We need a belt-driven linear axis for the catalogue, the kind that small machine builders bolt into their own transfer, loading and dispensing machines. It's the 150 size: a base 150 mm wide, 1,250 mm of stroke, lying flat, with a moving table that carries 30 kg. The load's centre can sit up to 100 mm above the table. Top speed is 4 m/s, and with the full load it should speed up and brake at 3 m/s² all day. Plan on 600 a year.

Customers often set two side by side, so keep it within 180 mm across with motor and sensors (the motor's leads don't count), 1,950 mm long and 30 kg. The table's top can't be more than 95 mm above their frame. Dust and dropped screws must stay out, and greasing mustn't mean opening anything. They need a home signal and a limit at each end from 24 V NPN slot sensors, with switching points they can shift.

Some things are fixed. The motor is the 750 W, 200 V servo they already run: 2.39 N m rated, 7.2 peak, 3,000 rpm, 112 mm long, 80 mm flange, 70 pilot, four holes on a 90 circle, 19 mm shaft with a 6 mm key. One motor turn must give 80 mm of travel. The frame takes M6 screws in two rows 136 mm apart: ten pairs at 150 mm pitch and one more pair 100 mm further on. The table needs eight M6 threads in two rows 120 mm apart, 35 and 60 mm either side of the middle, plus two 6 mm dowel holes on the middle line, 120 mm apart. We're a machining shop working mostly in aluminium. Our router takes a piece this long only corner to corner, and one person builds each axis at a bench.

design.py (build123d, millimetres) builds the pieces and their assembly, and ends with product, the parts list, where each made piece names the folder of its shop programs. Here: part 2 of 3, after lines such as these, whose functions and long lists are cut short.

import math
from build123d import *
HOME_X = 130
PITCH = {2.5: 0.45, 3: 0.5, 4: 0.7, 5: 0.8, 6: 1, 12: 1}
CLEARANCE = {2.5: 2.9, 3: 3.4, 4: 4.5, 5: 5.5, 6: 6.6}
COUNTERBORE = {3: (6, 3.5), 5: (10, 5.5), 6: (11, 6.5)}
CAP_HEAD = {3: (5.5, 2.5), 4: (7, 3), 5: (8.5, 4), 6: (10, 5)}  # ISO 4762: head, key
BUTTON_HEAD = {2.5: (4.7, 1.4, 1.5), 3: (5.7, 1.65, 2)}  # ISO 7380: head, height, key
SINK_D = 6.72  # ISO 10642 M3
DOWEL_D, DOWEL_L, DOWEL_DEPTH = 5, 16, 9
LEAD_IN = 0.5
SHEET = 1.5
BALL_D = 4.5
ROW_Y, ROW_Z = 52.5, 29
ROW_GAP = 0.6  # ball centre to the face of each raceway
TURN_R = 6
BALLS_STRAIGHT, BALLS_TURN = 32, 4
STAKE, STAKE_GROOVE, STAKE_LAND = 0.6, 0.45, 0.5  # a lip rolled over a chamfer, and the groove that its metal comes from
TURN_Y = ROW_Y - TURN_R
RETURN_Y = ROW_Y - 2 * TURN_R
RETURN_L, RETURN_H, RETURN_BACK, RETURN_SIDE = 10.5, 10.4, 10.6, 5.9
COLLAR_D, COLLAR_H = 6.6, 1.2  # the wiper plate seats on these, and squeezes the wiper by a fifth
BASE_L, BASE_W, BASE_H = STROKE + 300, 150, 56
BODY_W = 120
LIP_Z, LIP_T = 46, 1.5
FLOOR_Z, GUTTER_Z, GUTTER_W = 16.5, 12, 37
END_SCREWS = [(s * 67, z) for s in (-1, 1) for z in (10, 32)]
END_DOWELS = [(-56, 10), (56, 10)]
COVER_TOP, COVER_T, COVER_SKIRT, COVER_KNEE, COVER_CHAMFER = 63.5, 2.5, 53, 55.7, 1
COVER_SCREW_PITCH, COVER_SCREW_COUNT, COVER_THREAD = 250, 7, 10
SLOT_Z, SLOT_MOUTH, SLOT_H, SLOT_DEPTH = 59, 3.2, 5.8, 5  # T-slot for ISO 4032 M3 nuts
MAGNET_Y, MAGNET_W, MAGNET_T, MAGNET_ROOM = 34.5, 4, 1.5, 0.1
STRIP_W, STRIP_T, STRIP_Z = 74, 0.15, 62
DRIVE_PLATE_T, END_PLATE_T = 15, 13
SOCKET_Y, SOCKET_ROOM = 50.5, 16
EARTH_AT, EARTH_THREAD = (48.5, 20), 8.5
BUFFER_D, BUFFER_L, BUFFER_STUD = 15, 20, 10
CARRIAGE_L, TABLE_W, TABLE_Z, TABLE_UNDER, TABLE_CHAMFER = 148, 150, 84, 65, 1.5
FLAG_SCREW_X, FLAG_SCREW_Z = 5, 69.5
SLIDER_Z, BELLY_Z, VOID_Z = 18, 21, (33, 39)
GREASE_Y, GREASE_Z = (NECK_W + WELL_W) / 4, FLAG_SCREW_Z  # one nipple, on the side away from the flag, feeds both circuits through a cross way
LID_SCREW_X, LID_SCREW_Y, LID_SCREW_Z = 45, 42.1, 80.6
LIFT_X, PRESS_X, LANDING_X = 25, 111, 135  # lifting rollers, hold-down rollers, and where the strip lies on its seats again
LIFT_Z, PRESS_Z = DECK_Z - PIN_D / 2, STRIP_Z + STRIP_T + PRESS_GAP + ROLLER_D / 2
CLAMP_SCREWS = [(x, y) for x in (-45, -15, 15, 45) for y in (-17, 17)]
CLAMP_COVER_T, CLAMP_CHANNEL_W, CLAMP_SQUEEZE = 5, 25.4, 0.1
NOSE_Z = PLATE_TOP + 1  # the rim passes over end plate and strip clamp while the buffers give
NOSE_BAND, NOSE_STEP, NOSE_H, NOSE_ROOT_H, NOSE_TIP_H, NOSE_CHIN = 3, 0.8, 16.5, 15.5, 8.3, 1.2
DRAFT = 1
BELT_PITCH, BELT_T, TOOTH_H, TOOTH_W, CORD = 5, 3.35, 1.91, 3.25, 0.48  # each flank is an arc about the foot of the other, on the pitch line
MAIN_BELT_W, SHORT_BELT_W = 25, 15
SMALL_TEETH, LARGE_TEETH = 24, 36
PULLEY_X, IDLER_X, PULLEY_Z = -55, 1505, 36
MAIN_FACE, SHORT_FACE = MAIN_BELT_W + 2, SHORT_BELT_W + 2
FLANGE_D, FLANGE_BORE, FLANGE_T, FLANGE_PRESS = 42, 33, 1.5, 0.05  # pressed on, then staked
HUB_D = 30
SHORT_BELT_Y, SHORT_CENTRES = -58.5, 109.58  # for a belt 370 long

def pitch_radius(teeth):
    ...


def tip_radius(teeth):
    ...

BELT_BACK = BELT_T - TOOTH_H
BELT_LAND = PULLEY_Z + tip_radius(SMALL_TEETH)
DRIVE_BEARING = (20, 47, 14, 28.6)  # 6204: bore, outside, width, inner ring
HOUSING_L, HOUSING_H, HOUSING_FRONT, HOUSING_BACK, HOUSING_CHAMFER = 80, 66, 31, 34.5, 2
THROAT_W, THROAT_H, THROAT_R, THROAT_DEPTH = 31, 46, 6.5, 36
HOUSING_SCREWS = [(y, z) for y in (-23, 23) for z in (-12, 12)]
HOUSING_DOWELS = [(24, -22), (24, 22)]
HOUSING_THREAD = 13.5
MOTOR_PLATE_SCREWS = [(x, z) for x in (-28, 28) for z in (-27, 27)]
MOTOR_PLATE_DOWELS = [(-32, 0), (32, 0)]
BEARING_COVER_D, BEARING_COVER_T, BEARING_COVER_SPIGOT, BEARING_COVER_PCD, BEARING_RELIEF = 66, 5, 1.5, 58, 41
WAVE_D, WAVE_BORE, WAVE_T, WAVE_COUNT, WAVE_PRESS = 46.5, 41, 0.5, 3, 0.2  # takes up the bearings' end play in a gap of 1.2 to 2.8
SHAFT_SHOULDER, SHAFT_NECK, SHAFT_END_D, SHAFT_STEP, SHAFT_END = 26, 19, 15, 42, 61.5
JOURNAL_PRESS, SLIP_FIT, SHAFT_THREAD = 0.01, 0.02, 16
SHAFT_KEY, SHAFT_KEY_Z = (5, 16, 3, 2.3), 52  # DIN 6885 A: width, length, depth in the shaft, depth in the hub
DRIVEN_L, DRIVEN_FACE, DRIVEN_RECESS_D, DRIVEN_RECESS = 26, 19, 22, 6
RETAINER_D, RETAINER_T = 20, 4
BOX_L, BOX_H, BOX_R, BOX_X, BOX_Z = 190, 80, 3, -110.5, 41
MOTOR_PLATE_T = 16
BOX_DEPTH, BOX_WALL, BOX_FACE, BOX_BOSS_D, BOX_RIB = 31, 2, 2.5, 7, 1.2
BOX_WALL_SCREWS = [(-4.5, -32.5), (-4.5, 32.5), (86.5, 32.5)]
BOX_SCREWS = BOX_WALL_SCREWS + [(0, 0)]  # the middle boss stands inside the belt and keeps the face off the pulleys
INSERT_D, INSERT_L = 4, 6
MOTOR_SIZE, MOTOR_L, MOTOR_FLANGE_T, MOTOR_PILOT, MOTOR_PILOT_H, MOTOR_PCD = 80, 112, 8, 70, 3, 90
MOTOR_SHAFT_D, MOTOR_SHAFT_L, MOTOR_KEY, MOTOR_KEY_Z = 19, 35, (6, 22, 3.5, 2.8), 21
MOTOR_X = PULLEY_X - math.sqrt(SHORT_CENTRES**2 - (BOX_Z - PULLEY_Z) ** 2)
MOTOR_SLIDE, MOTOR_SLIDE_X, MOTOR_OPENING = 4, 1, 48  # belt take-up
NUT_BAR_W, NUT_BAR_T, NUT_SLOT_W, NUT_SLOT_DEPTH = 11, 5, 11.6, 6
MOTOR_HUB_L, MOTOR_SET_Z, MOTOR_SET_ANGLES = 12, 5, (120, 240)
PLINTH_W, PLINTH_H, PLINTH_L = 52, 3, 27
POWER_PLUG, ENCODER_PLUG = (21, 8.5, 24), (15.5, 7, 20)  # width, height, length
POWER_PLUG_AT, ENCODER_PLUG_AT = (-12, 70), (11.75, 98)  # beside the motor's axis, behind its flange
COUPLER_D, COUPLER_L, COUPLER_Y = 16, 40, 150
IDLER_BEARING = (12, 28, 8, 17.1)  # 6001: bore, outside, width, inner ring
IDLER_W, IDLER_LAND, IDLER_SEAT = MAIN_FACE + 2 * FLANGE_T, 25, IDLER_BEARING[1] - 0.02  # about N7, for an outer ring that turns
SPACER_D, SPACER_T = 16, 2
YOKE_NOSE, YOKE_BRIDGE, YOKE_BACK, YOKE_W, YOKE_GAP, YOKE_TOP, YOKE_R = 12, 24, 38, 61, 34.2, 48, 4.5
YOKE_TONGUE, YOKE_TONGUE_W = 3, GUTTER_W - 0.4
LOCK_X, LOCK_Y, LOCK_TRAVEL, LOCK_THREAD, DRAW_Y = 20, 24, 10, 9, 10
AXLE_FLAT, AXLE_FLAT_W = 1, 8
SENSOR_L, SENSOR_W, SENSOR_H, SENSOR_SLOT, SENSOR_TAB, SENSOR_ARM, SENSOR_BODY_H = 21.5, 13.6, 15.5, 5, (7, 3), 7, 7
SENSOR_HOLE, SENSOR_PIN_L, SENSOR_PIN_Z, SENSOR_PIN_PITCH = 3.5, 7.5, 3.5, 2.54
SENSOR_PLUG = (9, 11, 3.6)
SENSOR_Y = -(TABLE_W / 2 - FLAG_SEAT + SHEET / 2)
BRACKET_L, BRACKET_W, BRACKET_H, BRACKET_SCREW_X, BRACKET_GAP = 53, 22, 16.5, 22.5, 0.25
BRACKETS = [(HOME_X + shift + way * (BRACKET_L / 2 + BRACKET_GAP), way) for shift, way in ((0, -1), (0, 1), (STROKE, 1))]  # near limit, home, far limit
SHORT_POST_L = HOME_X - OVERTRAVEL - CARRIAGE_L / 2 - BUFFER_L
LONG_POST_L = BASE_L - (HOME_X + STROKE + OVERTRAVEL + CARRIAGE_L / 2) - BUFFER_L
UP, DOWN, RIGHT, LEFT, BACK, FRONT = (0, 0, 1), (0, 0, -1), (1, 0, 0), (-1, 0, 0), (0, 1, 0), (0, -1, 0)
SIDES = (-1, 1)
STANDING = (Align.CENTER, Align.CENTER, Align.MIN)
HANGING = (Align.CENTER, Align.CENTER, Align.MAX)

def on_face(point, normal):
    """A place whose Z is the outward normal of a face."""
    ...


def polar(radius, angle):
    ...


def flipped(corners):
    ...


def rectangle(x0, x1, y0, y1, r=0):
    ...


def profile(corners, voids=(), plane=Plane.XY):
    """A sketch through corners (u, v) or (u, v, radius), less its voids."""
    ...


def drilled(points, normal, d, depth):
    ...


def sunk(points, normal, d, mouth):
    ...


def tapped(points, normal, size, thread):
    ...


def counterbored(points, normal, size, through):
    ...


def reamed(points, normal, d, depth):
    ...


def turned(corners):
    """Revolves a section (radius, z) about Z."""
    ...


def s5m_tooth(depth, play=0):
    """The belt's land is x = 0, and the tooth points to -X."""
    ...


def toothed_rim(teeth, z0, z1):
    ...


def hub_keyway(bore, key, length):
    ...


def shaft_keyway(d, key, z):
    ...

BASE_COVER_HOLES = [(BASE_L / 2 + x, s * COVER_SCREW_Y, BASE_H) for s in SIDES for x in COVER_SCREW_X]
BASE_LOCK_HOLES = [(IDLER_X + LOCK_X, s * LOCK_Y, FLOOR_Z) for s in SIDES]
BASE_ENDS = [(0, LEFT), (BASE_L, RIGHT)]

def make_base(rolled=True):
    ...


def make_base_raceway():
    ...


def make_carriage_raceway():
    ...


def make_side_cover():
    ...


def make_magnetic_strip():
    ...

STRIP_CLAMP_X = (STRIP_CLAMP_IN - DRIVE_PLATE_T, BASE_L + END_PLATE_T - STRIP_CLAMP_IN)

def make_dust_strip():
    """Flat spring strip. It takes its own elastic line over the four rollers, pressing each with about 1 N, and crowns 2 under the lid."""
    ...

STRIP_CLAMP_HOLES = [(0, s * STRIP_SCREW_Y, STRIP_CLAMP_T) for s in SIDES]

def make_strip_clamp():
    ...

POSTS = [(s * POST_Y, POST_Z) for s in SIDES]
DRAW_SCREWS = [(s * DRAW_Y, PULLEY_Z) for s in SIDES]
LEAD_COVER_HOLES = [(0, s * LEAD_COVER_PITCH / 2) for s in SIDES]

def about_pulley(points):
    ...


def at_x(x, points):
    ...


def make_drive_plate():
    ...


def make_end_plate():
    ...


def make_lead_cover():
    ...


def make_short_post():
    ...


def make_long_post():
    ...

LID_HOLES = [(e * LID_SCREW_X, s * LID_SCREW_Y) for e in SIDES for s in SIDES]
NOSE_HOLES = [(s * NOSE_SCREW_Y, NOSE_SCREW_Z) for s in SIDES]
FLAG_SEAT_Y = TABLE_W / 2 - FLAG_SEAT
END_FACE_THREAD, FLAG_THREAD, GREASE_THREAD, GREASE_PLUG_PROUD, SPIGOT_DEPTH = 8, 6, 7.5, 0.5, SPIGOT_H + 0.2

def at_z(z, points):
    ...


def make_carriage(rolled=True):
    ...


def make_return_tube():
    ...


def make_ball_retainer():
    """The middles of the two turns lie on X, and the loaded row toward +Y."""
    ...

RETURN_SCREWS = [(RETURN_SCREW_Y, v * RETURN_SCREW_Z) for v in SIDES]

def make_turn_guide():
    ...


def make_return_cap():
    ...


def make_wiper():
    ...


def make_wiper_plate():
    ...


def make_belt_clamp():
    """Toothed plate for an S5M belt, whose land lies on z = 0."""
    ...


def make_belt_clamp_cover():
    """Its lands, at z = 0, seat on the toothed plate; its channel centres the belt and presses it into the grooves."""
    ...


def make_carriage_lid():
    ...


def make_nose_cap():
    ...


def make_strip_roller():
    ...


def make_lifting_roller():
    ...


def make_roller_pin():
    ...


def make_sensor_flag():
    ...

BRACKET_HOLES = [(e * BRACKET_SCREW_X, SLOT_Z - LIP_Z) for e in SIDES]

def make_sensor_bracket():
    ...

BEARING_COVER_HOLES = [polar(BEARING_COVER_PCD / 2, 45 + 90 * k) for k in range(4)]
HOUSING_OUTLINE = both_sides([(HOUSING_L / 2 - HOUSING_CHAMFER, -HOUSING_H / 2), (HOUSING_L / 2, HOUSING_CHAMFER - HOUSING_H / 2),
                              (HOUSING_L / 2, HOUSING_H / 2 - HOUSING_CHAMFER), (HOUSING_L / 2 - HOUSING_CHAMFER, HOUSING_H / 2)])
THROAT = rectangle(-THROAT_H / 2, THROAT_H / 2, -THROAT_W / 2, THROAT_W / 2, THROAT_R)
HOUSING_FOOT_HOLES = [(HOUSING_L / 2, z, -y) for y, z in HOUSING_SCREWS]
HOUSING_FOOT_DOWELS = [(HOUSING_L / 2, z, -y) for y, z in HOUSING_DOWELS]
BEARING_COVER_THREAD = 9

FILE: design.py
def make_drive_housing():
    bore = DRIVE_BEARING[1]
    with BuildPart() as housing:
        extrude(profile(HOUSING_OUTLINE, plane=Plane.XY.offset(-HOUSING_BACK)), HOUSING_BACK + HOUSING_FRONT, dir=UP)
        reamed([(0, 0, HOUSING_FRONT)], UP, bore, HOUSING_FRONT + HOUSING_BACK)
        sunk([(0, 0, -HOUSING_BACK)], DOWN, bore, bore + 2 * LEAD_IN)
        extrude(profile(THROAT, plane=Plane.YZ.offset(HOUSING_L / 2)), THROAT_DEPTH, dir=LEFT, mode=Mode.SUBTRACT)
        tapped(HOUSING_FOOT_HOLES, RIGHT, 6, HOUSING_THREAD)
        reamed(HOUSING_FOOT_DOWELS, RIGHT, DOWEL_D, DOWEL_DEPTH)
        tapped(at_z(HOUSING_FRONT, MOTOR_PLATE_SCREWS), UP, 6, HOUSING_THREAD)
        reamed(at_z(HOUSING_FRONT, MOTOR_PLATE_DOWELS), UP, DOWEL_D, DOWEL_DEPTH)
        tapped(at_z(-HOUSING_BACK, BEARING_COVER_HOLES), DOWN, 4, BEARING_COVER_THREAD)
    return housing.part


def chamfered(r, z0, z1, c=LEAD_IN):
    """The corners of a diameter from z0 to z1, with both ends chamfered."""
    return [(r - c, z0), (r, z0 + c), (r, z1 - c), (r - c, z1)]


BEARING_COVER_RECESS = 1
BEARING_COVER_OUTSIDE = [*chamfered(BEARING_COVER_D / 2, -BEARING_COVER_T, 0), (DRIVE_BEARING[1] / 2 - 0.03, 0),
                         *chamfered(DRIVE_BEARING[1] / 2 - 0.03, 0, BEARING_COVER_SPIGOT)[2:]]


def make_bearing_cover():
    with BuildPart() as cover:
        turned([(0, -BEARING_COVER_T), *BEARING_COVER_OUTSIDE, (0, BEARING_COVER_SPIGOT)])
        drilled([(0, 0, BEARING_COVER_SPIGOT)], UP, BEARING_RELIEF, BEARING_COVER_RECESS)
        drilled(at_z(0, BEARING_COVER_HOLES), UP, CLEARANCE[4], BEARING_COVER_T)
    return cover.part


FLANGE_SEAT_R = (FLANGE_BORE + FLANGE_PRESS) / 2
FLANGE_LEAD = 0.3
BEARING_IN = HOUSING_FRONT - DRIVE_BEARING[2]


def flange_seat(z, staked=False):
    """From a pulley's face at z, outward along the seat of its flange; staking spreads the seat's end into the flange's chamfer."""
    r, end = FLANGE_SEAT_R, z + FLANGE_T
    if staked:
        return [(r, z), (r, end - STAKE), (r + STAKE, end), (r, end), (r - STAKE_GROOVE, end - STAKE_GROOVE), (r - 2 * STAKE_GROOVE, end)]
    return [(r, z), (r, end - FLANGE_LEAD), (r - FLANGE_LEAD, end)]


def shaft_side(stock=0, staked=False):
    """From the teeth outward to the end of a journal; stock is what is left on it for grinding."""
    journal, face = (DRIVE_BEARING[0] + JOURNAL_PRESS) / 2 + stock, MAIN_FACE / 2
    return [*flange_seat(face, staked), (SHAFT_SHOULDER / 2, face + FLANGE_T), (SHAFT_SHOULDER / 2, BEARING_IN), (journal, BEARING_IN),
            (journal, HOUSING_FRONT - LEAD_IN), (journal - LEAD_IN, HOUSING_FRONT)]


def shaft_nose(stock=0):
    end = (SHAFT_END_D - SLIP_FIT) / 2 + stock
    return [(SHAFT_NECK / 2, HOUSING_FRONT), (SHAFT_NECK / 2, SHAFT_STEP), (end, SHAFT_STEP), (end, SHAFT_END - LEAD_IN), (end - LEAD_IN, SHAFT_END)]


def make_drive_shaft(staked=True):
    side, face = shaft_side(staked=staked), MAIN_FACE / 2
    with BuildPart() as shaft:
        turned([(0, -HOUSING_FRONT), *flipped(side), *side[:-1], *shaft_nose(), (0, SHAFT_END)])
        toothed_rim(SMALL_TEETH, -face, face)
        shaft_keyway(SHAFT_END_D, SHAFT_KEY, SHAFT_KEY_Z)
        tapped([(0, 0, SHAFT_END)], UP, 6, SHAFT_THREAD)
    return shaft.part


def make_pulley_flange():
    """The belt runs on the side z = 0, which is bevelled to lead it in."""
    with BuildPart() as flange:
        turned([(FLANGE_BORE / 2, 0), (tip_radius(SMALL_TEETH), 0), (FLANGE_D / 2, LEAD_IN), (FLANGE_D / 2, FLANGE_T),
                (FLANGE_BORE / 2 + STAKE, FLANGE_T), (FLANGE_BORE / 2, FLANGE_T - STAKE)])
    return flange.part


def make_driven_pulley():
    with BuildPart() as pulley:
        turned([(0, 0), (HUB_D / 2 - LEAD_IN, 0), (HUB_D / 2, LEAD_IN), (HUB_D / 2, DRIVEN_L), (0, DRIVEN_L)])
        toothed_rim(LARGE_TEETH, DRIVEN_L - DRIVEN_FACE, DRIVEN_L)
        reamed([(0, 0, 0)], DOWN, SHAFT_END_D, DRIVEN_L)
        drilled([(0, 0, DRIVEN_L)], UP, DRIVEN_RECESS_D, DRIVEN_RECESS)
        hub_keyway(SHAFT_END_D, SHAFT_KEY, DRIVEN_L - DRIVEN_RECESS)
    return pulley.part


def make_pulley_retainer():
    with BuildPart() as retainer:
        Cylinder(RETAINER_D / 2, RETAINER_T, align=STANDING)
        chamfer(retainer.edges().filter_by(GeomType.CIRCLE).sort_by(Axis.Z)[-1], LEAD_IN)
        Hole(CLEARANCE[6] / 2)
    return retainer.part


MOTOR_PULLEY_L = MOTOR_HUB_L + SHORT_FACE + FLANGE_T


def motor_pulley_hub(staked=False):
    return [(HUB_D / 2 - LEAD_IN, 0), (HUB_D / 2, LEAD_IN), (HUB_D / 2, MOTOR_HUB_L - FLANGE_T), *flipped(flange_seat(-MOTOR_HUB_L, staked))]


def make_motor_pulley(staked=True):
    face = MOTOR_HUB_L + SHORT_FACE
    with BuildPart() as pulley:
        turned([(0, 0), *motor_pulley_hub(staked), *flange_seat(face, staked), (0, MOTOR_PULLEY_L)])
        toothed_rim(SMALL_TEETH, MOTOR_HUB_L, face)
        reamed([(0, 0, 0)], DOWN, MOTOR_SHAFT_D, MOTOR_PULLEY_L)
        hub_keyway(MOTOR_SHAFT_D, MOTOR_KEY, MOTOR_PULLEY_L)
        for angle in MOTOR_SET_ANGLES:
            with Locations(Rot(0, 0, angle) * on_face((HUB_D / 2, 0, MOTOR_SET_Z), RIGHT)):
                Cylinder(2, HUB_D / 2, align=HANGING, mode=Mode.SUBTRACT)
    return pulley.part


# The motor plate and the drive cover have their origin in the middle of the box.
BOX_OUTLINE = rectangle(-BOX_L / 2, BOX_L / 2, -BOX_H / 2, BOX_H / 2, BOX_R)
BOX_SHAFT = (PULLEY_X - BOX_X, PULLEY_Z - BOX_Z)
BOX_MOTOR = (MOTOR_X - BOX_X + MOTOR_SLIDE_X, 0)
MOTOR_HOLES = [polar(MOTOR_PCD / 2, 45 + 90 * k) for k in range(4)]
MOTOR_SQUARE = MOTOR_PCD * math.sqrt(0.5)
NUT_BARS = [(0, s * MOTOR_SQUARE / 2) for s in SIDES]
NUT_BAR_HOLES = [(s * MOTOR_SQUARE / 2, 0, NUT_BAR_T) for s in SIDES]
PILOT_SLOT_W, PILOT_SLOT_DEPTH, NUT_SLOT_L = MOTOR_PILOT + 0.1, MOTOR_PILOT_H + 0.5, MOTOR_SQUARE + MOTOR_SLIDE


def shifted(points, by):
    return [(u + by[0], v + by[1]) for u, v in points]


def make_motor_plate():
    with BuildPart() as plate:
        extrude(profile(BOX_OUTLINE), MOTOR_PLATE_T, dir=UP)
        for places, length, width, z0, z1 in (
            ([BOX_MOTOR], MOTOR_SLIDE, PILOT_SLOT_W, 0, PILOT_SLOT_DEPTH),
            ([BOX_MOTOR], MOTOR_SLIDE, MOTOR_OPENING, 0, MOTOR_PLATE_T),
            (shifted(MOTOR_HOLES, BOX_MOTOR), MOTOR_SLIDE, CLEARANCE[5], 0, MOTOR_PLATE_T),
            (shifted(NUT_BARS, BOX_MOTOR), NUT_SLOT_L, NUT_SLOT_W, MOTOR_PLATE_T - NUT_SLOT_DEPTH, MOTOR_PLATE_T),
        ):
            with BuildSketch(Plane.XY.offset(z0)):
                with Locations(*places):
                    SlotCenterToCenter(length, width)
            extrude(amount=z1 - z0, mode=Mode.SUBTRACT)
        drilled([(*BOX_SHAFT, 0)], DOWN, BEARING_RELIEF, MOTOR_PLATE_T)
        counterbored(at_z(MOTOR_PLATE_T, shifted(MOTOR_PLATE_SCREWS, BOX_SHAFT)), UP, 6, MOTOR_PLATE_T)
        reamed(at_z(0, shifted(MOTOR_PLATE_DOWELS, BOX_SHAFT)), DOWN, DOWEL_D, DOWEL_DEPTH)
        counterbored(at_z(0, BOX_SCREWS), DOWN, 3, MOTOR_PLATE_T)
    return plate.part


def make_motor_nut_bar():
    with BuildPart() as bar:
        with BuildSketch():
            SlotCenterToCenter(MOTOR_SQUARE, NUT_BAR_W)
        extrude(amount=NUT_BAR_T)
        drilled(NUT_BAR_HOLES, UP, 5, NUT_BAR_T)
    return bar.part


def box_body(inset, face):
    with BuildPart() as box:
        extrude(profile(rectangle(inset - BOX_L / 2, BOX_L / 2 - inset, inset - BOX_H / 2, BOX_H / 2 - inset)), BOX_DEPTH - face, dir=UP, taper=DRAFT)
        fillet(box.edges().filter_by(lambda e: e.center().Z > 1), BOX_R - inset)
    return box.part


def make_drive_cover():
    inside = BOX_DEPTH - BOX_FACE
    with BuildPart() as cover:
        add(box_body(0, 0))
        add(box_body(BOX_WALL, BOX_FACE), mode=Mode.SUBTRACT)
        with BuildSketch():  # bosses for the inserts
            with Locations(*BOX_SCREWS):
                Circle(BOX_BOSS_D / 2)
        extrude(amount=inside + 0.5, taper=-DRAFT / 2)
        for u, v in BOX_WALL_SCREWS:  # ribs that tie them to the wall
            wall = math.copysign(BOX_H / 2 - BOX_WALL + 0.3, v)
            extrude(profile(rectangle(u - BOX_RIB / 2, u + BOX_RIB / 2, *sorted((v, wall)))), inside + 0.5, dir=UP, taper=-DRAFT / 2)
        with Locations(*[(u, v, 0) for u, v in BOX_SCREWS]):
            Cylinder(INSERT_D / 2, INSERT_L + 1, align=STANDING, mode=Mode.SUBTRACT)
            Cone(INSERT_D / 2 - 0.05, INSERT_D / 2 - 0.35, inside, align=STANDING, mode=Mode.SUBTRACT)
    return cover.part


# ================================================================ idler
def make_idler(staked=True):
    face = MAIN_FACE / 2
    with BuildPart() as idler:
        turned([(0, -IDLER_W / 2), *flipped(flange_seat(face, staked)), *flange_seat(face, staked), (0, IDLER_W / 2)])
        toothed_rim(SMALL_TEETH, -face, face)
        Hole(IDLER_LAND / 2)
        for s in SIDES:
            reamed([(0, 0, s * IDLER_W / 2)], (0, 0, s), IDLER_SEAT, IDLER_BEARING[2])
    return idler.part


def make_idler_axle():
    r = (IDLER_BEARING[0] - SLIP_FIT) / 2
    with BuildPart() as axle:
        turned([(0, -YOKE_W / 2), *chamfered(r, -YOKE_W / 2, YOKE_W / 2), (0, YOKE_W / 2)])
        with Locations((0, IDLER_BEARING[0] / 2, LOCK_Y)):  # flat for the set screw
            Box(2 * r, 2 * AXLE_FLAT, AXLE_FLAT_W, mode=Mode.SUBTRACT)
    return axle.part


SPACER_BORE = IDLER_BEARING[0] + 0.1


def make_idler_spacer():
    with BuildPart() as spacer:
        Cylinder(SPACER_D / 2, SPACER_T, align=STANDING)
        Hole(SPACER_BORE / 2)
    return spacer.part


YOKE_OUTLINE = rectangle(-YOKE_NOSE, YOKE_BACK, -YOKE_W / 2, YOKE_W / 2, 2)
YOKE_FORK = rectangle(-YOKE_NOSE - 2 * YOKE_R, YOKE_BRIDGE, -YOKE_GAP / 2, YOKE_GAP / 2, YOKE_R)


def make_idler_yoke():
    with BuildPart() as yoke:
        extrude(profile(YOKE_OUTLINE, plane=Plane.XY.offset(FLOOR_Z)), YOKE_TOP - FLOOR_Z, dir=UP)
        with Locations(((YOKE_BRIDGE + YOKE_BACK) / 2, 0, FLOOR_Z)):  # tongue that runs in the base's gutter
            Box(YOKE_BACK - YOKE_BRIDGE, YOKE_TONGUE_W, YOKE_TONGUE, align=HANGING)
        extrude(profile(YOKE_FORK), YOKE_TOP, dir=UP, mode=Mode.SUBTRACT)
        with BuildSketch():
            with Locations(*[(LOCK_X, s * LOCK_Y) for s in SIDES]):
                SlotCenterToCenter(LOCK_TRAVEL, CLEARANCE[5])
        extrude(amount=YOKE_TOP, mode=Mode.SUBTRACT)
        reamed([(0, -YOKE_W / 2, PULLEY_Z)], FRONT, IDLER_BEARING[0], YOKE_W)
        drilled([(0, -LOCK_Y, YOKE_TOP)], UP, 5, YOKE_TOP - PULLEY_Z)
        drilled(at_x(YOKE_BACK, DRAW_SCREWS), RIGHT, 6, YOKE_BACK - YOKE_BRIDGE + 1)
    return yoke.part


# ================================================================ bought: belts
def belt_teeth(teeth_a, teeth_b, centres, first=0):
    """Place (x, y) on the pitch line and outward angle of each tooth, anticlockwise from wheel a (at the origin) to wheel b (on +X).

    first: the angle of one tooth gap of wheel a."""
    ra, rb = pitch_radius(teeth_a), pitch_radius(teeth_b)
    lean = math.degrees(math.asin((ra - rb) / centres))
    span, wrap_a, wrap_b = centres * math.cos(math.radians(lean)), ra * math.radians(180 + 2 * lean), rb * math.radians(180 - 2 * lean)
    length, top = 2 * span + wrap_a + wrap_b, 90 - lean
    start = ra * math.radians((first - top) % (360 / teeth_a))
    teeth = []
    for k in range(round(length / BELT_PITCH)):
        s = start + k * BELT_PITCH
        if s < wrap_a:
            share, angle = 0, top + math.degrees(s / ra)
        elif s < wrap_a + span:
            share, angle = (s - wrap_a) / span, -top
        elif s < wrap_a + span + wrap_b:
            share, angle = 1, -top + math.degrees((s - wrap_a - span) / rb)
        else:
            share, angle = (length - s) / span, top
        x, y = polar(ra + share * (rb - ra), angle)
        teeth.append((x + share * centres, y, angle))
    return teeth


def toothed_belt(teeth_a, teeth_b, centres, width, first=0):
    top = 90 - math.degrees(math.asin((pitch_radius(teeth_a) - pitch_radius(teeth_b)) / centres))
    tooth = Pos(-CORD, 0) * s5m_tooth(TOOTH_H)
    with BuildPart() as belt:
        with BuildSketch(Plane.XY.offset(-width / 2)):
            for more, mode in ((BELT_BACK, Mode.ADD), (0, Mode.SUBTRACT)):
                ra, rb = tip_radius(teeth_a) + more, tip_radius(teeth_b) + more
                with BuildLine():
                    a = CenterArc((0, 0), ra, top, 360 - 2 * top)
                    b = CenterArc((centres, 0), rb, -top, 2 * top)
                    Line(a @ 1, b @ 0)
                    Line(b @ 1, a @ 0)
                make_face(mode=mode)
            with Locations(*[Location((x, y), angle) for x, y, angle in belt_teeth(teeth_a, teeth_b, centres, first)]):
                add(tooth)
        extrude(amount=width, clean=False)
    return belt.part


SHORT_BELT_ANGLE = math.degrees(math.atan2(BOX_Z - PULLEY_Z, MOTOR_X - PULLEY_X))
MOTOR_ANGLE = SHORT_BELT_ANGLE + max(belt_teeth(LARGE_TEETH, SMALL_TEETH, SHORT_CENTRES, -SHORT_BELT_ANGLE))[2]  # the motor pulley stands in mesh


def make_main_belt():
    """An open length, whose two ends butt under the middle of the carriage."""
    return toothed_belt(SMALL_TEETH, SMALL_TEETH, IDLER_X - PULLEY_X, MAIN_BELT_W)


def make_short_belt():
    return toothed_belt(LARGE_TEETH, SMALL_TEETH, SHORT_CENTRES, SHORT_BELT_W, -SHORT_BELT_ANGLE)


# ================================================================ bought: motor, plugs, sensors
PLUG_SPIGOT = (10, 4, 12)  # width, depth, length
MOTOR_JOURNAL = 30


def make_servo_motor():
    """The flange's face is z = 0; the shaft points to +Z and the plugs stand on +Y."""
    half = MOTOR_SIZE / 2
    with BuildPart() as motor:
        with BuildSketch():
            Rectangle(MOTOR_SIZE, MOTOR_SIZE)
            chamfer(vertices(), 3)
        extrude(amount=-MOTOR_L)
        chamfer(motor.faces().sort_by(Axis.Z)[0].edges(), 1)
        for x, y in MOTOR_HOLES:  # corner reliefs for the screws
            relief = rectangle(*sorted((x * 0.8, x * 1.6)), *sorted((y * 0.8, y * 1.6)), 6)
            extrude(profile(relief, plane=Plane.XY.offset(-MOTOR_FLANGE_T)), MOTOR_L, dir=DOWN, mode=Mode.SUBTRACT)
        for z in (2 * MOTOR_FLANGE_T + 4, MOTOR_L - PLINTH_L):  # seams of the front bracket and the encoder cover
            with BuildSketch(Plane.XY.offset(-z)):
                Rectangle(MOTOR_SIZE + 2, MOTOR_SIZE + 2)
                Rectangle(MOTOR_SIZE - 1, MOTOR_SIZE - 1, mode=Mode.SUBTRACT)
            extrude(amount=0.8, mode=Mode.SUBTRACT)
        Cylinder(MOTOR_PILOT / 2, MOTOR_PILOT_H, align=STANDING)
        extrude(profile(rectangle(-PLINTH_W / 2, PLINTH_W / 2, half - 2, half + PLINTH_H), plane=Plane.XY.offset(PLINTH_L - MOTOR_L)), PLINTH_L - 1, dir=DOWN)
        with Locations((POWER_PLUG_AT[0], half + PLINTH_H, PLINTH_L / 2 - MOTOR_L)):  # way for the power cable
            Box(8, 2 * PLINTH_H, PLINTH_L, mode=Mode.SUBTRACT)
        for (x, z), y in ((POWER_PLUG_AT, half), (ENCODER_PLUG_AT, half + PLINTH_H)):  # sockets
            with Locations((x, y, -z)):
                Box(PLUG_SPIGOT[0], 2 * PLUG_SPIGOT[1], PLUG_SPIGOT[2], mode=Mode.SUBTRACT)
        drilled(at_z(0, MOTOR_HOLES), UP, 6, MOTOR_FLANGE_T)
        drilled([(0, 0, MOTOR_PILOT_H)], UP, MOTOR_SHAFT_D + 0.04, MOTOR_PILOT_H + MOTOR_JOURNAL + 0.05)
    return motor.part


def make_motor_shaft():
    r = (MOTOR_SHAFT_D - SLIP_FIT) / 2
    with BuildPart() as shaft:
        turned([(0, -MOTOR_JOURNAL), *chamfered(r, -MOTOR_JOURNAL, MOTOR_SHAFT_L), (0, MOTOR_SHAFT_L)])
        shaft_keyway(MOTOR_SHAFT_D, MOTOR_KEY, MOTOR_KEY_Z)
    return shaft.part


def motor_plug(width, height, length):
    with BuildPart() as plug:
        Box(width, length, height, align=STANDING)
        fillet(plug.faces().sort_by(Axis.Z)[-1].edges(), 1)
        Box(PLUG_SPIGOT[0], PLUG_SPIGOT[2], PLUG_SPIGOT[1], align=HANGING)
    return plug.part


def make_cable_coupler():
    r = COUPLER_D / 2
    with BuildPart() as coupler:
        turned([(0, 0), (r - 3.5, 0), (r - 1, 10), (r - 1, COUPLER_L - 12), *chamfered(r, COUPLER_L - 12, COUPLER_L)[1:], (r - 2, COUPLER_L), (r - 2, COUPLER_L - 8), (0, COUPLER_L - 8)])
        with PolarLocations(3, 4):
            with Locations((0, 0, COUPLER_L - 8)):
                Cylinder(0.75, 6, align=STANDING)
    return coupler.part


SOCKET_THREAD = 6


def make_sensor_socket():
    """IEC 61076-2-101 M12 A-coded panel plug, five pins."""
    with BuildPart() as socket:
        with BuildSketch():
            RegularPolygon(8.5, 6, major_radius=False)
        extrude(amount=4)
        Cylinder(6, 14, align=STANDING)
        Cylinder(6, SOCKET_THREAD, align=HANGING)
        drilled([(0, 0, 14)], UP, 8.3, 9)
        with Locations((0, 0, 5), *[(*polar(2.5, 45 + 90 * k), 5) for k in range(4)]):
            Cylinder(0.5, 6, align=STANDING)
        with Locations((0, 4, 5)):
            Box(1.2, 1.4, 8, align=STANDING)
        with Locations((0, 0, -SOCKET_THREAD)):
            Cylinder(4, 5, align=HANGING)
    return socket.part


SENSOR_PINS = [(SENSOR_L, (k - 1.5) * SENSOR_PIN_PITCH, SENSOR_PIN_Z) for k in range(4)]


def make_slot_sensor():
    tab, arm = SENSOR_TAB[0], SENSOR_TAB[0] + SENSOR_ARM
    side = [(0, 0), (SENSOR_L, 0), (SENSOR_L, SENSOR_BODY_H), (arm, SENSOR_BODY_H), (arm, SENSOR_H), (tab, SENSOR_H), SENSOR_TAB, (0, SENSOR_TAB[1])]
    with BuildPart() as sensor:
        extrude(profile(side, plane=Plane.XZ), SENSOR_W / 2, both=True)
        with Locations((SENSOR_L / 2, 0, SENSOR_BODY_H)):
            Box(SENSOR_L, SENSOR_SLOT, SENSOR_H, align=STANDING, mode=Mode.SUBTRACT)
        drilled([(SENSOR_HOLE, s * SENSOR_HOLE, SENSOR_TAB[1]) for s in SIDES], UP, SENSOR_HOLE, SENSOR_TAB[1])
        with Locations(*[on_face(p, RIGHT) for p in SENSOR_PINS]):
            Cylinder(0.5, SENSOR_PIN_L, align=STANDING)
    return sensor.part


def make_sensor_plug():
    with BuildPart() as plug:
        with Locations((SENSOR_L + SENSOR_PLUG[0] / 2, 0, SENSOR_PIN_Z)):
            Box(*SENSOR_PLUG)
        drilled(SENSOR_PINS, LEFT, 1, SENSOR_PIN_L + 0.5)
    return plug.part


LUG_T, LUG_L, EARTH_WASHER_T = 0.8, 16, 0.5


def make_earth_lug():
    with BuildPart() as lug:
        with BuildSketch():
            Circle(4)
            Rectangle(LUG_L, 4, align=(Align.MIN, Align.CENTER))
            Circle(2.15, mode=Mode.SUBTRACT)
        extrude(amount=LUG_T)
        with Locations(on_face((LUG_L, 0, 2.2), RIGHT)):
            Cylinder(2.1, 8, align=HANGING)
    return lug.part


# ================================================================ bought: standard parts
def hex_socket(key, top, depth):
    with BuildSketch(Plane.XY.offset(top)) as socket:
        RegularPolygon(key / 2, 6, major_radius=False)
    extrude(socket.sketch, -depth, mode=Mode.SUBTRACT)


def shank(d, length):
    return [(0, -length), (0.4 * d, -length), (d / 2, 0.1 * d - length)]


def cap_screw(d, length):
    head, key = CAP_HEAD[d]
    with BuildPart() as screw:
        turned([*shank(d, length), (d / 2, 0), (head / 2, 0), (head / 2, 0.9 * d), (head / 2 - 0.1 * d, d), (0, d)])
        hex_socket(key, d, 0.55 * d)
    return screw.part


def button_screw(d, length):
    head, height, key = BUTTON_HEAD[d]
    with BuildPart() as screw:
        turned([*shank(d, length), (d / 2, 0), (head / 2, 0), (head / 2, 0.15 * height), (0.45 * head, 0.45 * height, d / 2), (0.22 * head, height), (0, height)])
        hex_socket(key, height, 0.6 * height)
    return screw.part


def countersunk_screw(length, d=3):
    with BuildPart() as screw:
        turned([*shank(d, length), (d / 2, (d - SINK_D) / 2), (SINK_D / 2, 0), (0, 0)])
        hex_socket(2, 0, 1.3)
    return screw.part


def set_screw(d, length):
    with BuildPart() as screw:
        turned([*shank(d, length), (d / 2, 0), (0, 0)])
        hex_socket(d / 2, 0, 0.4 * length)
    return screw.part


def hex_nut(d, flats, height):
    with BuildPart() as nut:
        with BuildSketch():
            RegularPolygon(flats / 2, 6, major_radius=False)
        extrude(amount=height)
        Hole(d / 2)
    return nut.part

def ring(bore, outside, width, align=STANDING):
    with BuildPart() as part:
        Cylinder(outside / 2, width, align=align)
        Hole(bore / 2)
    return part.part


def bearing_rings(bore, outside, width, inner):
    rib, groove, play = width / 4, inner - 0.8, 0.04
    with BuildPart() as inner_ring:
        add(ring(bore, inner, width))
        with Locations((0, 0, (width - rib - play) / 2)):
            add(ring(groove, outside, rib + play), mode=Mode.SUBTRACT)
    with BuildPart() as outer_ring:
        add(ring(inner + play, outside, width))
        with Locations((0, 0, (width - rib) / 2)):
            add(ring(groove + play, outside, rib))
    return inner_ring.part, outer_ring.part


def make_wave_washer():
    """As fitted between the bearing cover, at z = 0, and the bearing's outer ring."""
    rise, steps = HOUSING_BACK - BEARING_COVER_SPIGOT - HOUSING_FRONT + 2 * WAVE_PRESS - WAVE_T, 8
    sections = []
    for k in range(steps + 1):
        z = rise * math.sin(math.pi * k / steps) ** 2 - WAVE_PRESS
        sections.append(profile(rectangle(WAVE_BORE / 2, WAVE_D / 2, z, z + WAVE_T), plane=Plane.XZ.rotated((0, 0, 360 / WAVE_COUNT * k / steps))))
    with BuildPart() as washer:
        wave = loft(sections, mode=Mode.PRIVATE)
        with PolarLocations(0, WAVE_COUNT):
            add(wave)
    return washer.part


def make_dowel():
    with BuildPart() as pin:
        turned([(0, 0), *chamfered(DOWEL_D / 2, 0, DOWEL_L), (0, DOWEL_L)])
    return pin.part


def parallel_key(key):
    with BuildPart() as part:
        with BuildSketch():
            SlotOverall(key[1], key[0], rotation=90)
        extrude(amount=key[0])
    return part.part


def make_ball():
    with BuildPart() as ball:
        Sphere(BALL_D / 2)
    return ball.part


def make_buffer():
    with BuildPart() as buffer:
        turned([*shank(5, BUFFER_STUD), (2.5, 0), (BUFFER_D / 2, 0), (BUFFER_D / 2, BUFFER_L, 2), (0, BUFFER_L)])
    return buffer.part


NIPPLE_L = 5


def make_grease_nipple():
    with BuildPart() as nipple:
        turned([(0.75, -NIPPLE_L), *shank(5, NIPPLE_L)[1:], (2.5, 0), (1.2, 0), (0.75, -2.5)])
        hex_socket(2.5, 0, 1.8)
    return nipple.part


# ================================================================ assembly
def facing_front(x, y, z, angle=0):
    return on_face((x, y, z), FRONT) * Rot(0, 0, angle)


def ball_places(side):
    """One circuit: the loaded row, the return row, then the turn at each end."""
    step = CARRIAGE_L / BALLS_STRAIGHT
    rows = [((k + 0.5) * step - CARRIAGE_L / 2, y) for y in (ROW_Y, RETURN_Y) for k in range(BALLS_STRAIGHT)]
    turn = [polar(TURN_R, (k + 0.5) * 180 / BALLS_TURN) for k in range(BALLS_TURN)]
    turns = [(e * (CARRIAGE_L / 2 + v), TURN_Y + u) for e in SIDES for u, v in turn]
    return [Location((HOME_X + x, side * y, ROW_Z)) for x, y in rows + turns]


def copies(piece, *numbers):
    return [f"{piece}-{n}" for n in numbers]


def span(piece, first, last):
    return copies(piece, *range(first, last + 1))


def put(names, way=None, travel=40):
    names = [names] if isinstance(names, str) else names
    return {"put": names, "from": list(way), "travel": travel} if way else {"put": names}


def made(folder, material, finish, **more):
    return {"folder": folder, "material": material, "finish": finish, **more}


def dowel_holes(mouths, normal):
    return [{"at": [v - n * DOWEL_DEPTH / 2 for v, n in zip(p, normal)], "d": DOWEL_D, "size": "H7", "position": 0.016} for p in mouths]


def flange_seats(middle, face):
    return [{"at": [FLANGE_SEAT_R, 0, middle + s * (face + FLANGE_T - STAKE) / 2], "size": "js7"} for s in SIDES]


def male_thread(d, length):
    return [{"male": True, "d": d, "pitch": PITCH[d], "from": [0, 0, 0], "to": [0, 0, -length]}]


if __name__ == "__main__":
    base_raceway, carriage_raceway, side_cover, magnetic_strip = make_base_raceway(), make_carriage_raceway(), make_side_cover(), make_magnetic_strip()
    strip_clamp, short_post, long_post, buffer = make_strip_clamp(), make_short_post(), make_long_post(), make_buffer()
    return_tube, return_cap, guide, wiper, wiper_plate, ball = make_return_tube(), make_return_cap(), make_turn_guide(), make_wiper(), make_wiper_plate(), make_ball()
    nose_cap, strip_roller, lifting_roller, roller_pin = make_nose_cap(), make_strip_roller(), make_lifting_roller(), make_roller_pin()
    retainer = make_ball_retainer()
    bracket, sensor, sensor_plug, coupler = make_sensor_bracket(), make_slot_sensor(), make_sensor_plug(), make_cable_coupler()
    flange, spacer, dowel, nut_bar = make_pulley_flange(), make_idler_spacer(), make_dowel(), make_motor_nut_bar()
    drive_inner, drive_outer = bearing_rings(*DRIVE_BEARING)
    idler_inner, idler_outer = bearing_rings(*IDLER_BEARING)
    m3x10, m3x20, m4x12, m4x20, m5x20, m5x25, m5x40, m6x20, m6x25 = [cap_screw(*s) for s in ((3, 10), (3, 20), (4, 12), (4, 20), (5, 20), (5, 25), (5, 40), (6, 20), (6, 25))]
    m25_button, m3_button, m3x10_sunk, m3x16_sunk = button_screw(2.5, 6), button_screw(3, 6), countersunk_screw(10), countersunk_screw(16)
    m3x12_sunk, m4_set, m5_set = countersunk_screw(12), set_screw(4, 5), set_screw(5, 6)
    m3_nut, m5_washer, insert = hex_nut(3, 5.5, 2.4), ring(5.3, 10, 1), ring(3, INSERT_D, INSERT_L, HANGING)

    car = Location((HOME_X, 0, 0))
    corners = [Plane((HOME_X + e * CARRIAGE_L / 2, s * TURN_Y, ROW_Z), x_dir=(0, s, 0), z_dir=(e, 0, 0)).location for s in SIDES for e in SIDES]
    noses = [Location((HOME_X + e * CARRIAGE_L / 2, 0, NOSE_Z), 90 - 90 * e) for e in SIDES]
    rollers = [(HOME_X + e * x, 0, z) for x, z in ((LIFT_X, LIFT_Z), (PRESS_X, PRESS_Z)) for e in SIDES]
    shaft, idler = facing_front(PULLEY_X, 0, PULLEY_Z), facing_front(IDLER_X, 0, PULLEY_Z)
    box, motor = facing_front(BOX_X, -HOUSING_FRONT, BOX_Z), facing_front(MOTOR_X, -HOUSING_FRONT, BOX_Z)
    rotor = motor * Rot(0, 0, MOTOR_ANGLE)
    motor_pulley = rotor * Pos(0, 0, -SHORT_BELT_Y - HOUSING_FRONT - SHORT_FACE / 2 - MOTOR_HUB_L)
    pulley_faces = [(shaft, MAIN_FACE), (idler, MAIN_FACE), (motor_pulley * Pos(0, 0, MOTOR_HUB_L + SHORT_FACE / 2), SHORT_FACE)]
    plate_faces = [(-DRIVE_PLATE_T, LEFT), (BASE_L + END_PLATE_T, RIGHT)]
    sensors = [Location((x - way * BRACKET_L / 2, SENSOR_Y, LIP_Z + SHEET), 90 - 90 * way) for x, way in BRACKETS]
    slot_screws = [(x + u, SLOT_Z) for x, _ in BRACKETS for u, _ in BRACKET_HOLES]
    driven_seat = SHAFT_STEP + DRIVEN_L - DRIVEN_RECESS
    plug_z = (BOX_Z + MOTOR_SIZE / 2, BOX_Z + MOTOR_SIZE / 2 + PLINTH_H)
    power_x, encoder_x = MOTOR_X + POWER_PLUG_AT[0], MOTOR_X + ENCODER_PLUG_AT[0]
    earth = on_face((-DRIVE_PLATE_T, *EARTH_AT), LEFT)

    assembly = Compound(children=[
        Location() * make_base(),  # Base-1
        *[on_face((BASE_L / 2, s * (ROW_Y + ROW_GAP), ROW_Z), (0, -s, 0)) * base_raceway for s in SIDES],  # Base raceway
        *[Location((BASE_L / 2, 0, 0), 90 - 90 * s) * side_cover for s in SIDES],  # Side cover
        *[Location((x, y, COVER_TOP)) * m3x16_sunk for x, y, _ in BASE_COVER_HOLES],  # Cover screw
        *[Location((BASE_L / 2, s * MAGNET_Y, STRIP_Z - MAGNET_ROOM)) * magnetic_strip for s in SIDES],  # Magnetic strip
        Location((0, 0, STRIP_Z)) * make_dust_strip(),  # Dust strip-1
        *[Location((x, 0, STRIP_Z + STRIP_T)) * strip_clamp for x in STRIP_CLAMP_X],  # Strip clamp
        *[Location((x, y, STRIP_Z + STRIP_T + z)) * m3x10_sunk for x in STRIP_CLAMP_X for _, y, z in STRIP_CLAMP_HOLES],  # Strip screw
        Location() * make_drive_plate(),  # Drive plate-1
        Location((BASE_L, 0, 0)) * make_end_plate(),  # End plate-1
        *[on_face((x, *p), n) * Pos(0, 0, -COUNTERBORE[6][1]) * m6x20 for x, n in plate_faces for p in END_SCREWS],  # Plate screw
        *[on_face((x, *p), n) * Pos(0, 0, -DOWEL_L / 2) * dowel for x, n in BASE_ENDS for p in END_DOWELS],  # Plate dowel
        *[on_face((0, *p), RIGHT) * short_post for p in POSTS],  # Short post
        *[on_face((BASE_L, *p), LEFT) * long_post for p in POSTS],  # Long post
        *[on_face((x, *p), n) * Pos(0, 0, -COUNTERBORE[5][1]) * m5x20 for x, n in plate_faces for p in POSTS],  # Post screw
        *[on_face((x, *p), n) * buffer for x, n in ((SHORT_POST_L, RIGHT), (BASE_L - LONG_POST_L, LEFT)) for p in POSTS],  # Buffer
        on_face((0, 0, PULLEY_Z), RIGHT) * make_lead_cover(),  # Lead cover-1
        *[on_face((SHEET, *p), RIGHT) * m3_button for p in about_pulley(LEAD_COVER_HOLES)],  # Lead cover screw
        on_face((-DRIVE_PLATE_T, SOCKET_Y, PULLEY_Z), LEFT) * make_sensor_socket(),  # Sensor socket-1
        earth * ring(4.3, 8, EARTH_WASHER_T),  # Earth washer-1
        earth * Pos(0, 0, EARTH_WASHER_T) * make_earth_lug(),  # Earth lug-1
        earth * Pos(0, 0, EARTH_WASHER_T + LUG_T) * cap_screw(4, 8),  # Earth screw-1

        car * make_carriage(),  # Carriage-1
        *[on_face((HOME_X, s * (ROW_Y - ROW_GAP), ROW_Z), (0, s, 0)) * carriage_raceway for s in SIDES],  # Carriage raceway
        *[Plane((HOME_X, s * RETURN_Y, ROW_Z), x_dir=UP, z_dir=RIGHT).location * return_tube for s in SIDES],  # Return tube
        *[place * ball for s in SIDES for place in ball_places(s)],  # Ball
        *[Location((HOME_X, s * TURN_Y, ROW_Z), 90 - 90 * s) * retainer for s in SIDES],  # Ball retainer
        *[place * guide for place in corners],  # Turn guide
        *[place * return_cap for place in corners],  # Return cap
        *[place * Pos(0, 0, RETURN_L) * wiper for place in corners],  # Wiper
        *[place * Pos(0, 0, RETURN_L + COLLAR_H) * wiper_plate for place in corners],  # Wiper plate
        *[place * Pos(*p, RETURN_L + COLLAR_H + SHEET) * m3x20 for place in corners for p in RETURN_SCREWS],  # Return cap screw
        on_face((HOME_X, FLAG_SEAT_Y, GREASE_Z), BACK) * make_grease_nipple(),  # Grease nipple-1
        on_face((HOME_X, GREASE_Y, BELLY_Z - GREASE_PLUG_PROUD), DOWN) * m5_set,  # Grease plug-1
        car * Pos(0, 0, BELT_LAND) * make_belt_clamp(),  # Belt clamp-1
        car * Pos(0, 0, BELT_LAND) * make_belt_clamp_cover(),  # Belt clamp cover-1
        *[car * Pos(*p, BELT_LAND + CLAMP_COVER_T) * m4x20 for p in CLAMP_SCREWS],  # Belt clamp screw
        *[facing_front(*p) * lifting_roller for p in rollers[:2]],  # Lifting roller
        *[facing_front(*p) * strip_roller for p in rollers[2:]],  # Strip roller
        *[facing_front(*p) * roller_pin for p in rollers],  # Roller pin
        car * make_carriage_lid(),  # Carriage lid-1
        *[car * Pos(*p, LID_SCREW_Z) * m3x12_sunk for p in LID_HOLES],  # Lid screw
        *[place * nose_cap for place in noses],  # Nose cap
        *[on_face((HOME_X + e * (CARRIAGE_L / 2 + NOSE_BAND), *p), (e, 0, 0)) * m3x10 for e in SIDES for p in NOSE_HOLES],  # Nose screw
        facing_front(HOME_X, -FLAG_SEAT_Y, FLAG_SCREW_Z) * make_sensor_flag(),  # Sensor flag-1
        *[facing_front(HOME_X + e * FLAG_SCREW_X, -FLAG_SEAT_Y - SHEET, FLAG_SCREW_Z) * m25_button for e in SIDES],  # Flag screw

        shaft * make_drive_housing(),  # Drive housing-1
        *[on_face((-COUNTERBORE[6][1], *p), RIGHT) * m6x20 for p in about_pulley(HOUSING_SCREWS)],  # Housing screw
        *[on_face((-DRIVE_PLATE_T - DOWEL_L / 2, *p), RIGHT) * dowel for p in about_pulley(HOUSING_DOWELS)],  # Housing dowel
        shaft * make_drive_shaft(),  # Drive shaft-1
        *[shaft * Pos(0, 0, z) * drive_inner for z in (BEARING_IN, -HOUSING_FRONT)],  # Drive bearing inner ring
        *[shaft * Pos(0, 0, z) * drive_outer for z in (BEARING_IN, -HOUSING_FRONT)],  # Drive bearing outer ring
        shaft * Pos(0, 0, BEARING_COVER_SPIGOT - HOUSING_BACK) * make_wave_washer(),  # Wave washer-1
        shaft * Pos(0, 0, -HOUSING_BACK) * make_bearing_cover(),  # Bearing cover-1
        *[shaft * on_face((*p, -HOUSING_BACK - BEARING_COVER_T), DOWN) * m4x12 for p in BEARING_COVER_HOLES],  # Bearing cover screw
        *[place * Rot(turn, 0, 0) * Pos(0, 0, face / 2) * flange for place, face in pulley_faces for turn in (0, 180)],  # Pulley flange
        shaft * on_face((SHAFT_END_D / 2 - SHAFT_KEY[2], 0, SHAFT_KEY_Z), RIGHT) * parallel_key(SHAFT_KEY),  # Shaft key-1
        shaft * Pos(0, 0, SHAFT_STEP) * make_driven_pulley(),  # Driven pulley-1
        shaft * Pos(0, 0, driven_seat) * make_pulley_retainer(),  # Pulley retainer-1
        shaft * Pos(0, 0, driven_seat + RETAINER_T) * cap_screw(6, 16),  # Pulley screw, thread lock-1
        box * make_motor_plate(),  # Motor plate-1
        *[shaft * Pos(*p, HOUSING_FRONT + MOTOR_PLATE_T - COUNTERBORE[6][1]) * m6x20 for p in MOTOR_PLATE_SCREWS],  # Motor plate screw
        *[shaft * Pos(*p, HOUSING_FRONT - DOWEL_L / 2) * dowel for p in MOTOR_PLATE_DOWELS],  # Motor plate dowel
        motor * make_servo_motor(),  # Servo motor-1
        rotor * make_motor_shaft(),  # Motor shaft-1
        rotor * on_face((MOTOR_SHAFT_D / 2 - MOTOR_KEY[2], 0, MOTOR_KEY_Z), RIGHT) * parallel_key(MOTOR_KEY),  # Motor key-1
        motor_pulley * make_motor_pulley(),  # Motor pulley-1
        *[motor_pulley * Rot(0, 0, a) * on_face(((MOTOR_SHAFT_D - SLIP_FIT) / 2 + 5, 0, MOTOR_SET_Z), RIGHT) * m4_set for a in MOTOR_SET_ANGLES],  # Pulley set screw
        *[motor * on_face((*p, -MOTOR_FLANGE_T), DOWN) * m5_washer for p in MOTOR_HOLES],  # Motor washer
        *[motor * on_face((*p, -MOTOR_FLANGE_T - 1), DOWN) * m5x25 for p in MOTOR_HOLES],  # Motor screw
        *[motor * Pos(*p, MOTOR_PLATE_T - NUT_SLOT_DEPTH) * nut_bar for p in NUT_BARS],  # Motor nut bar
        Location((power_x, POWER_PLUG_AT[1] - HOUSING_FRONT, plug_z[0])) * motor_plug(*POWER_PLUG),  # Power plug-1
        Location((encoder_x, ENCODER_PLUG_AT[1] - HOUSING_FRONT, plug_z[1])) * motor_plug(*ENCODER_PLUG),  # Encoder plug-1
        on_face((power_x, COUPLER_Y, COUPLER_D / 2), BACK) * coupler,  # Power connector-1
        on_face((encoder_x, COUPLER_Y, COUPLER_D / 2), BACK) * coupler,  # Encoder connector-1
        facing_front(PULLEY_X, SHORT_BELT_Y, PULLEY_Z, SHORT_BELT_ANGLE) * make_short_belt(),  # Reduction belt-1
        box * Pos(0, 0, MOTOR_PLATE_T) * make_drive_cover(),  # Drive cover-1
        *[box * on_face((*p, MOTOR_PLATE_T), DOWN) * insert for p in BOX_SCREWS],  # Cover insert
        *[box * on_face((*p, COUNTERBORE[3][1]), DOWN) * m3x20 for p in BOX_SCREWS],  # Drive cover screw
        shaft * make_main_belt(),  # Main belt-1

        Location((IDLER_X, 0, 0)) * make_idler_yoke(),  # Idler yoke-1
        idler * make_idler(),  # Idler pulley-1
        idler * make_idler_axle(),  # Idler axle-1
        *[idler * Pos(0, 0, z) * idler_inner for z in (IDLER_W / 2 - IDLER_BEARING[2], -IDLER_W / 2)],  # Idler bearing inner ring
        *[idler * Pos(0, 0, z) * idler_outer for z in (IDLER_W / 2 - IDLER_BEARING[2], -IDLER_W / 2)],  # Idler bearing outer ring
        *[idler * Pos(0, 0, z) * spacer for z in (IDLER_W / 2, -IDLER_W / 2 - SPACER_T)],  # Idler spacer
        Location((IDLER_X, -LOCK_Y, PULLEY_Z + IDLER_BEARING[0] / 2 - AXLE_FLAT + 6)) * m5_set,  # Axle set screw-1
        *[on_face((BASE_L + END_PLATE_T - COUNTERBORE[6][1], *p), RIGHT) * m6x25 for p in DRAW_SCREWS],  # Tension screw
        *[Location((x, y, YOKE_TOP)) * m5_washer for x, y, _ in BASE_LOCK_HOLES],  # Lock washer
        *[Location((x, y, YOKE_TOP + 1)) * m5x40 for x, y, _ in BASE_LOCK_HOLES],  # Lock screw

        *[Location((x, -BODY_W / 2, LIP_Z)) * bracket for x, _ in BRACKETS],  # Sensor bracket
        *[place * sensor for place in sensors],  # Slot sensor
        *[place * sensor_plug for place in sensors],  # Sensor plug
        *[place * Pos(SENSOR_HOLE, s * SENSOR_HOLE, SENSOR_TAB[1]) * m3_button for place in sensors for s in SIDES],  # Sensor screw
        *[facing_front(x, -BODY_W / 2 - SHEET, z) * m3_button for x, z in slot_screws],  # Bracket screw
        *[on_face((x, LIP_T - BODY_W / 2, z), BACK) * m3_nut for x, z in slot_screws],  # Slot nut
    ])

    # ------------------------------------------------------------ order of assembly
    # Screws on the carriage, the yoke and the pulleys take medium thread lock, those through ABS a nylon patch and 0.3 N m, the grease plug a sealant.
    # Grease holds the balls and turn guides until the caps are on; from then on the retaining wires keep the balls in the carriage.
    circuit = 2 * (BALLS_STRAIGHT + BALLS_TURN)
    roller_copies = span("Lifting roller", 1, 2) + span("Strip roller", 1, 2)
    carriage_steps = [put("Carriage-1"), put("Carriage raceway-1", FRONT), put("Carriage raceway-2", BACK), put(span("Return tube", 1, 2), RIGHT, 160),
                      put("Grease plug-1", DOWN), put("Grease nipple-1", BACK)]
    for side in (0, 1):
        first = side * circuit + 1
        carriage_steps += [put(f"Ball-{first + k}", (FRONT, BACK)[side], 30) for k in range(BALLS_STRAIGHT)]
        carriage_steps += [put(f"Ball-{first + BALLS_STRAIGHT + k}", RIGHT, 160) for k in range(BALLS_STRAIGHT)]
        carriage_steps += [put(f"Ball retainer-{side + 1}", DOWN, 20)]
        for end, out in enumerate((LEFT, RIGHT)):
            n, turn = 2 * side + end + 1, first + 2 * BALLS_STRAIGHT + end * BALLS_TURN
            carriage_steps += [put(f"Turn guide-{n}", DOWN, 20), *[put(f"Ball-{turn + k}", DOWN, 20) for k in range(BALLS_TURN)], put(f"Return cap-{n}", out),
                               put(f"Wiper-{n}", out), put(f"Wiper plate-{n}", out), put(span("Return cap screw", 2 * n - 1, 2 * n), out)]

    def bearing(name, n):
        return [f"{name} bearing inner ring-{n}", f"{name} bearing outer ring-{n}"]

    order = [
        put("Base-1"),
        *[{"put": [f"Base raceway-{n}"], "path": [[0, -s * 14, 0], [0, 0, 50]]} for n, s in zip((1, 2), SIDES)],
        put(span("Plate dowel", 1, 2), LEFT), put(span("Plate dowel", 3, 4), RIGHT),
        {"group": "carriage", "steps": carriage_steps}, put("@carriage", LEFT, 260),
        {"group": "idler", "steps": [put("Idler pulley-1"), put("Pulley flange-3", FRONT), put("Pulley flange-4", BACK), put(bearing("Idler", 1), FRONT), put(bearing("Idler", 2), BACK)]},
        {"group": "yoke", "steps": [put("Idler yoke-1"), put("@idler", UP, 50), put(span("Idler spacer", 1, 2), UP), put("Idler axle-1", FRONT, 70), put("Axle set screw-1", UP)]},
        put("@yoke", UP, 60),
        {"group": "far end", "steps": [put("End plate-1"), put(span("Long post", 1, 2), LEFT), put(span("Post screw", 3, 4), RIGHT), put(span("Buffer", 3, 4), LEFT)]},
        put("@far end", RIGHT, 110), put(span("Plate screw", 5, 8), RIGHT),
        {"group": "shaft", "steps": [put("Drive shaft-1"), put("Pulley flange-1", FRONT, 60), put("Pulley flange-2", BACK), put(bearing("Drive", 1), FRONT, 60), put(bearing("Drive", 2), BACK)]},
        {"group": "drive end", "steps": [
            put("Drive plate-1"), put(span("Short post", 1, 2), RIGHT), put(span("Post screw", 1, 2), LEFT), put(span("Buffer", 1, 2), RIGHT),
            put(span("Housing dowel", 1, 2), LEFT), put("Drive housing-1", LEFT), put(span("Housing screw", 1, 4), RIGHT), put("Lead cover-1", RIGHT, 60), put(span("Lead cover screw", 1, 2), RIGHT),
            put("@shaft", FRONT, 120), put("Wave washer-1", BACK, 50), put("Bearing cover-1", BACK, 50), put(span("Bearing cover screw", 1, 4), BACK, 50),
            put("Sensor socket-1", LEFT, 90), put("Earth washer-1", LEFT, 90), put("Earth lug-1", LEFT, 90), put("Earth screw-1", LEFT, 90)]},
        put("@drive end", LEFT, 70), put(span("Plate screw", 1, 4), LEFT),
        put(span("Motor plate dowel", 1, 2), FRONT, 60), put("Motor plate-1", FRONT, 60), put(span("Motor plate screw", 1, 4), FRONT, 60),
        # The toothed plate drops into its seat in the open carriage; both ends of the belt are laid in it from above, in plain view.
        put("Belt clamp-1", UP), {"put": ["Main belt-1"], "in_place": "threaded"}, put("Belt clamp cover-1", UP), put(span("Belt clamp screw", 1, 8), UP),
        # The tension screws draw the yoke back, up to 5 either way, and the lock screws then clamp it to the base.
        put(span("Tension screw", 1, 2), RIGHT), put(span("Lock washer", 1, 2), UP), put(span("Lock screw", 1, 2), UP, 60),
        {"group": "sensor side", "steps": [put("Side cover-1"), put("Magnetic strip-1", UP), put(span("Slot nut", 1, 4), LEFT, 200), put(span("Slot nut", 5, 6), RIGHT, 200)]},
        {"group": "plain side", "steps": [put("Side cover-2"), put("Magnetic strip-2", UP)]},
        put("@sensor side", FRONT, 60), put("@plain side", BACK, 60), put(span("Cover screw", 1, 2 * COVER_SCREW_COUNT), UP),
        *[step for n in (1, 2) for step in ({"group": f"lifter {n}", "steps": [put(f"Lifting roller-{n}"), put(f"Roller pin-{n}", FRONT, 90)]}, put(f"@lifter {n}", UP))],
        put("Dust strip-1", UP), put("Carriage lid-1", UP), put(span("Lid screw", 1, 4), UP),
        *[step for n, out in ((1, LEFT), (2, RIGHT)) for step in (
            {"group": f"presser {n}", "steps": [put(f"Strip roller-{n}"), put(f"Roller pin-{n + 2}", FRONT, 90)]},
            {"group": f"nose {n}", "steps": [put(f"Nose cap-{n}"), put(f"@presser {n}", DOWN)]},
            put(f"@nose {n}", UP), put(span("Nose screw", 2 * n - 1, 2 * n), out, 50))],
        put(span("Strip clamp", 1, 2), UP), put(span("Strip screw", 1, 4), UP),
        *[step for n, (_, way) in enumerate(BRACKETS, 1) for step in (
            {"group": f"sensor {n}", "steps": [put(f"Sensor bracket-{n}"), put(f"Slot sensor-{n}", UP), put(span("Sensor screw", 2 * n - 1, 2 * n), UP), put(f"Sensor plug-{n}", (way, 0, 0))]},
            put(f"@sensor {n}", FRONT), put(span("Bracket screw", 2 * n - 1, 2 * n), FRONT))],
        put("Sensor flag-1", FRONT), put(span("Flag screw", 1, 2), FRONT),
        {"group": "motor pulley", "steps": [put("Motor pulley-1"), put("Pulley flange-5", FRONT), put("Pulley flange-6", BACK)]},
        {"group": "motor", "steps": [
            put(["Servo motor-1", "Motor shaft-1"]), put("Motor key-1", (polar(1, MOTOR_ANGLE)[0], 0, polar(1, MOTOR_ANGLE)[1]), 60), put("@motor pulley", FRONT),
            *[put(f"Pulley set screw-{n}", (polar(1, MOTOR_ANGLE + a)[0], 0, polar(1, MOTOR_ANGLE + a)[1]), 60) for n, a in enumerate(MOTOR_SET_ANGLES, 1)]]},
        put("@motor", BACK, 60), put(span("Motor nut bar", 1, 2), FRONT), put(span("Motor washer", 1, 4), BACK, 120), put(span("Motor screw", 1, 4), BACK, 140),
        {"put": ["Shaft key-1"], "path": [[5, 0, 0], [0, -40, 0]]}, put("Driven pulley-1", FRONT), put("Pulley retainer-1", FRONT), put("Pulley screw, thread lock-1", FRONT),
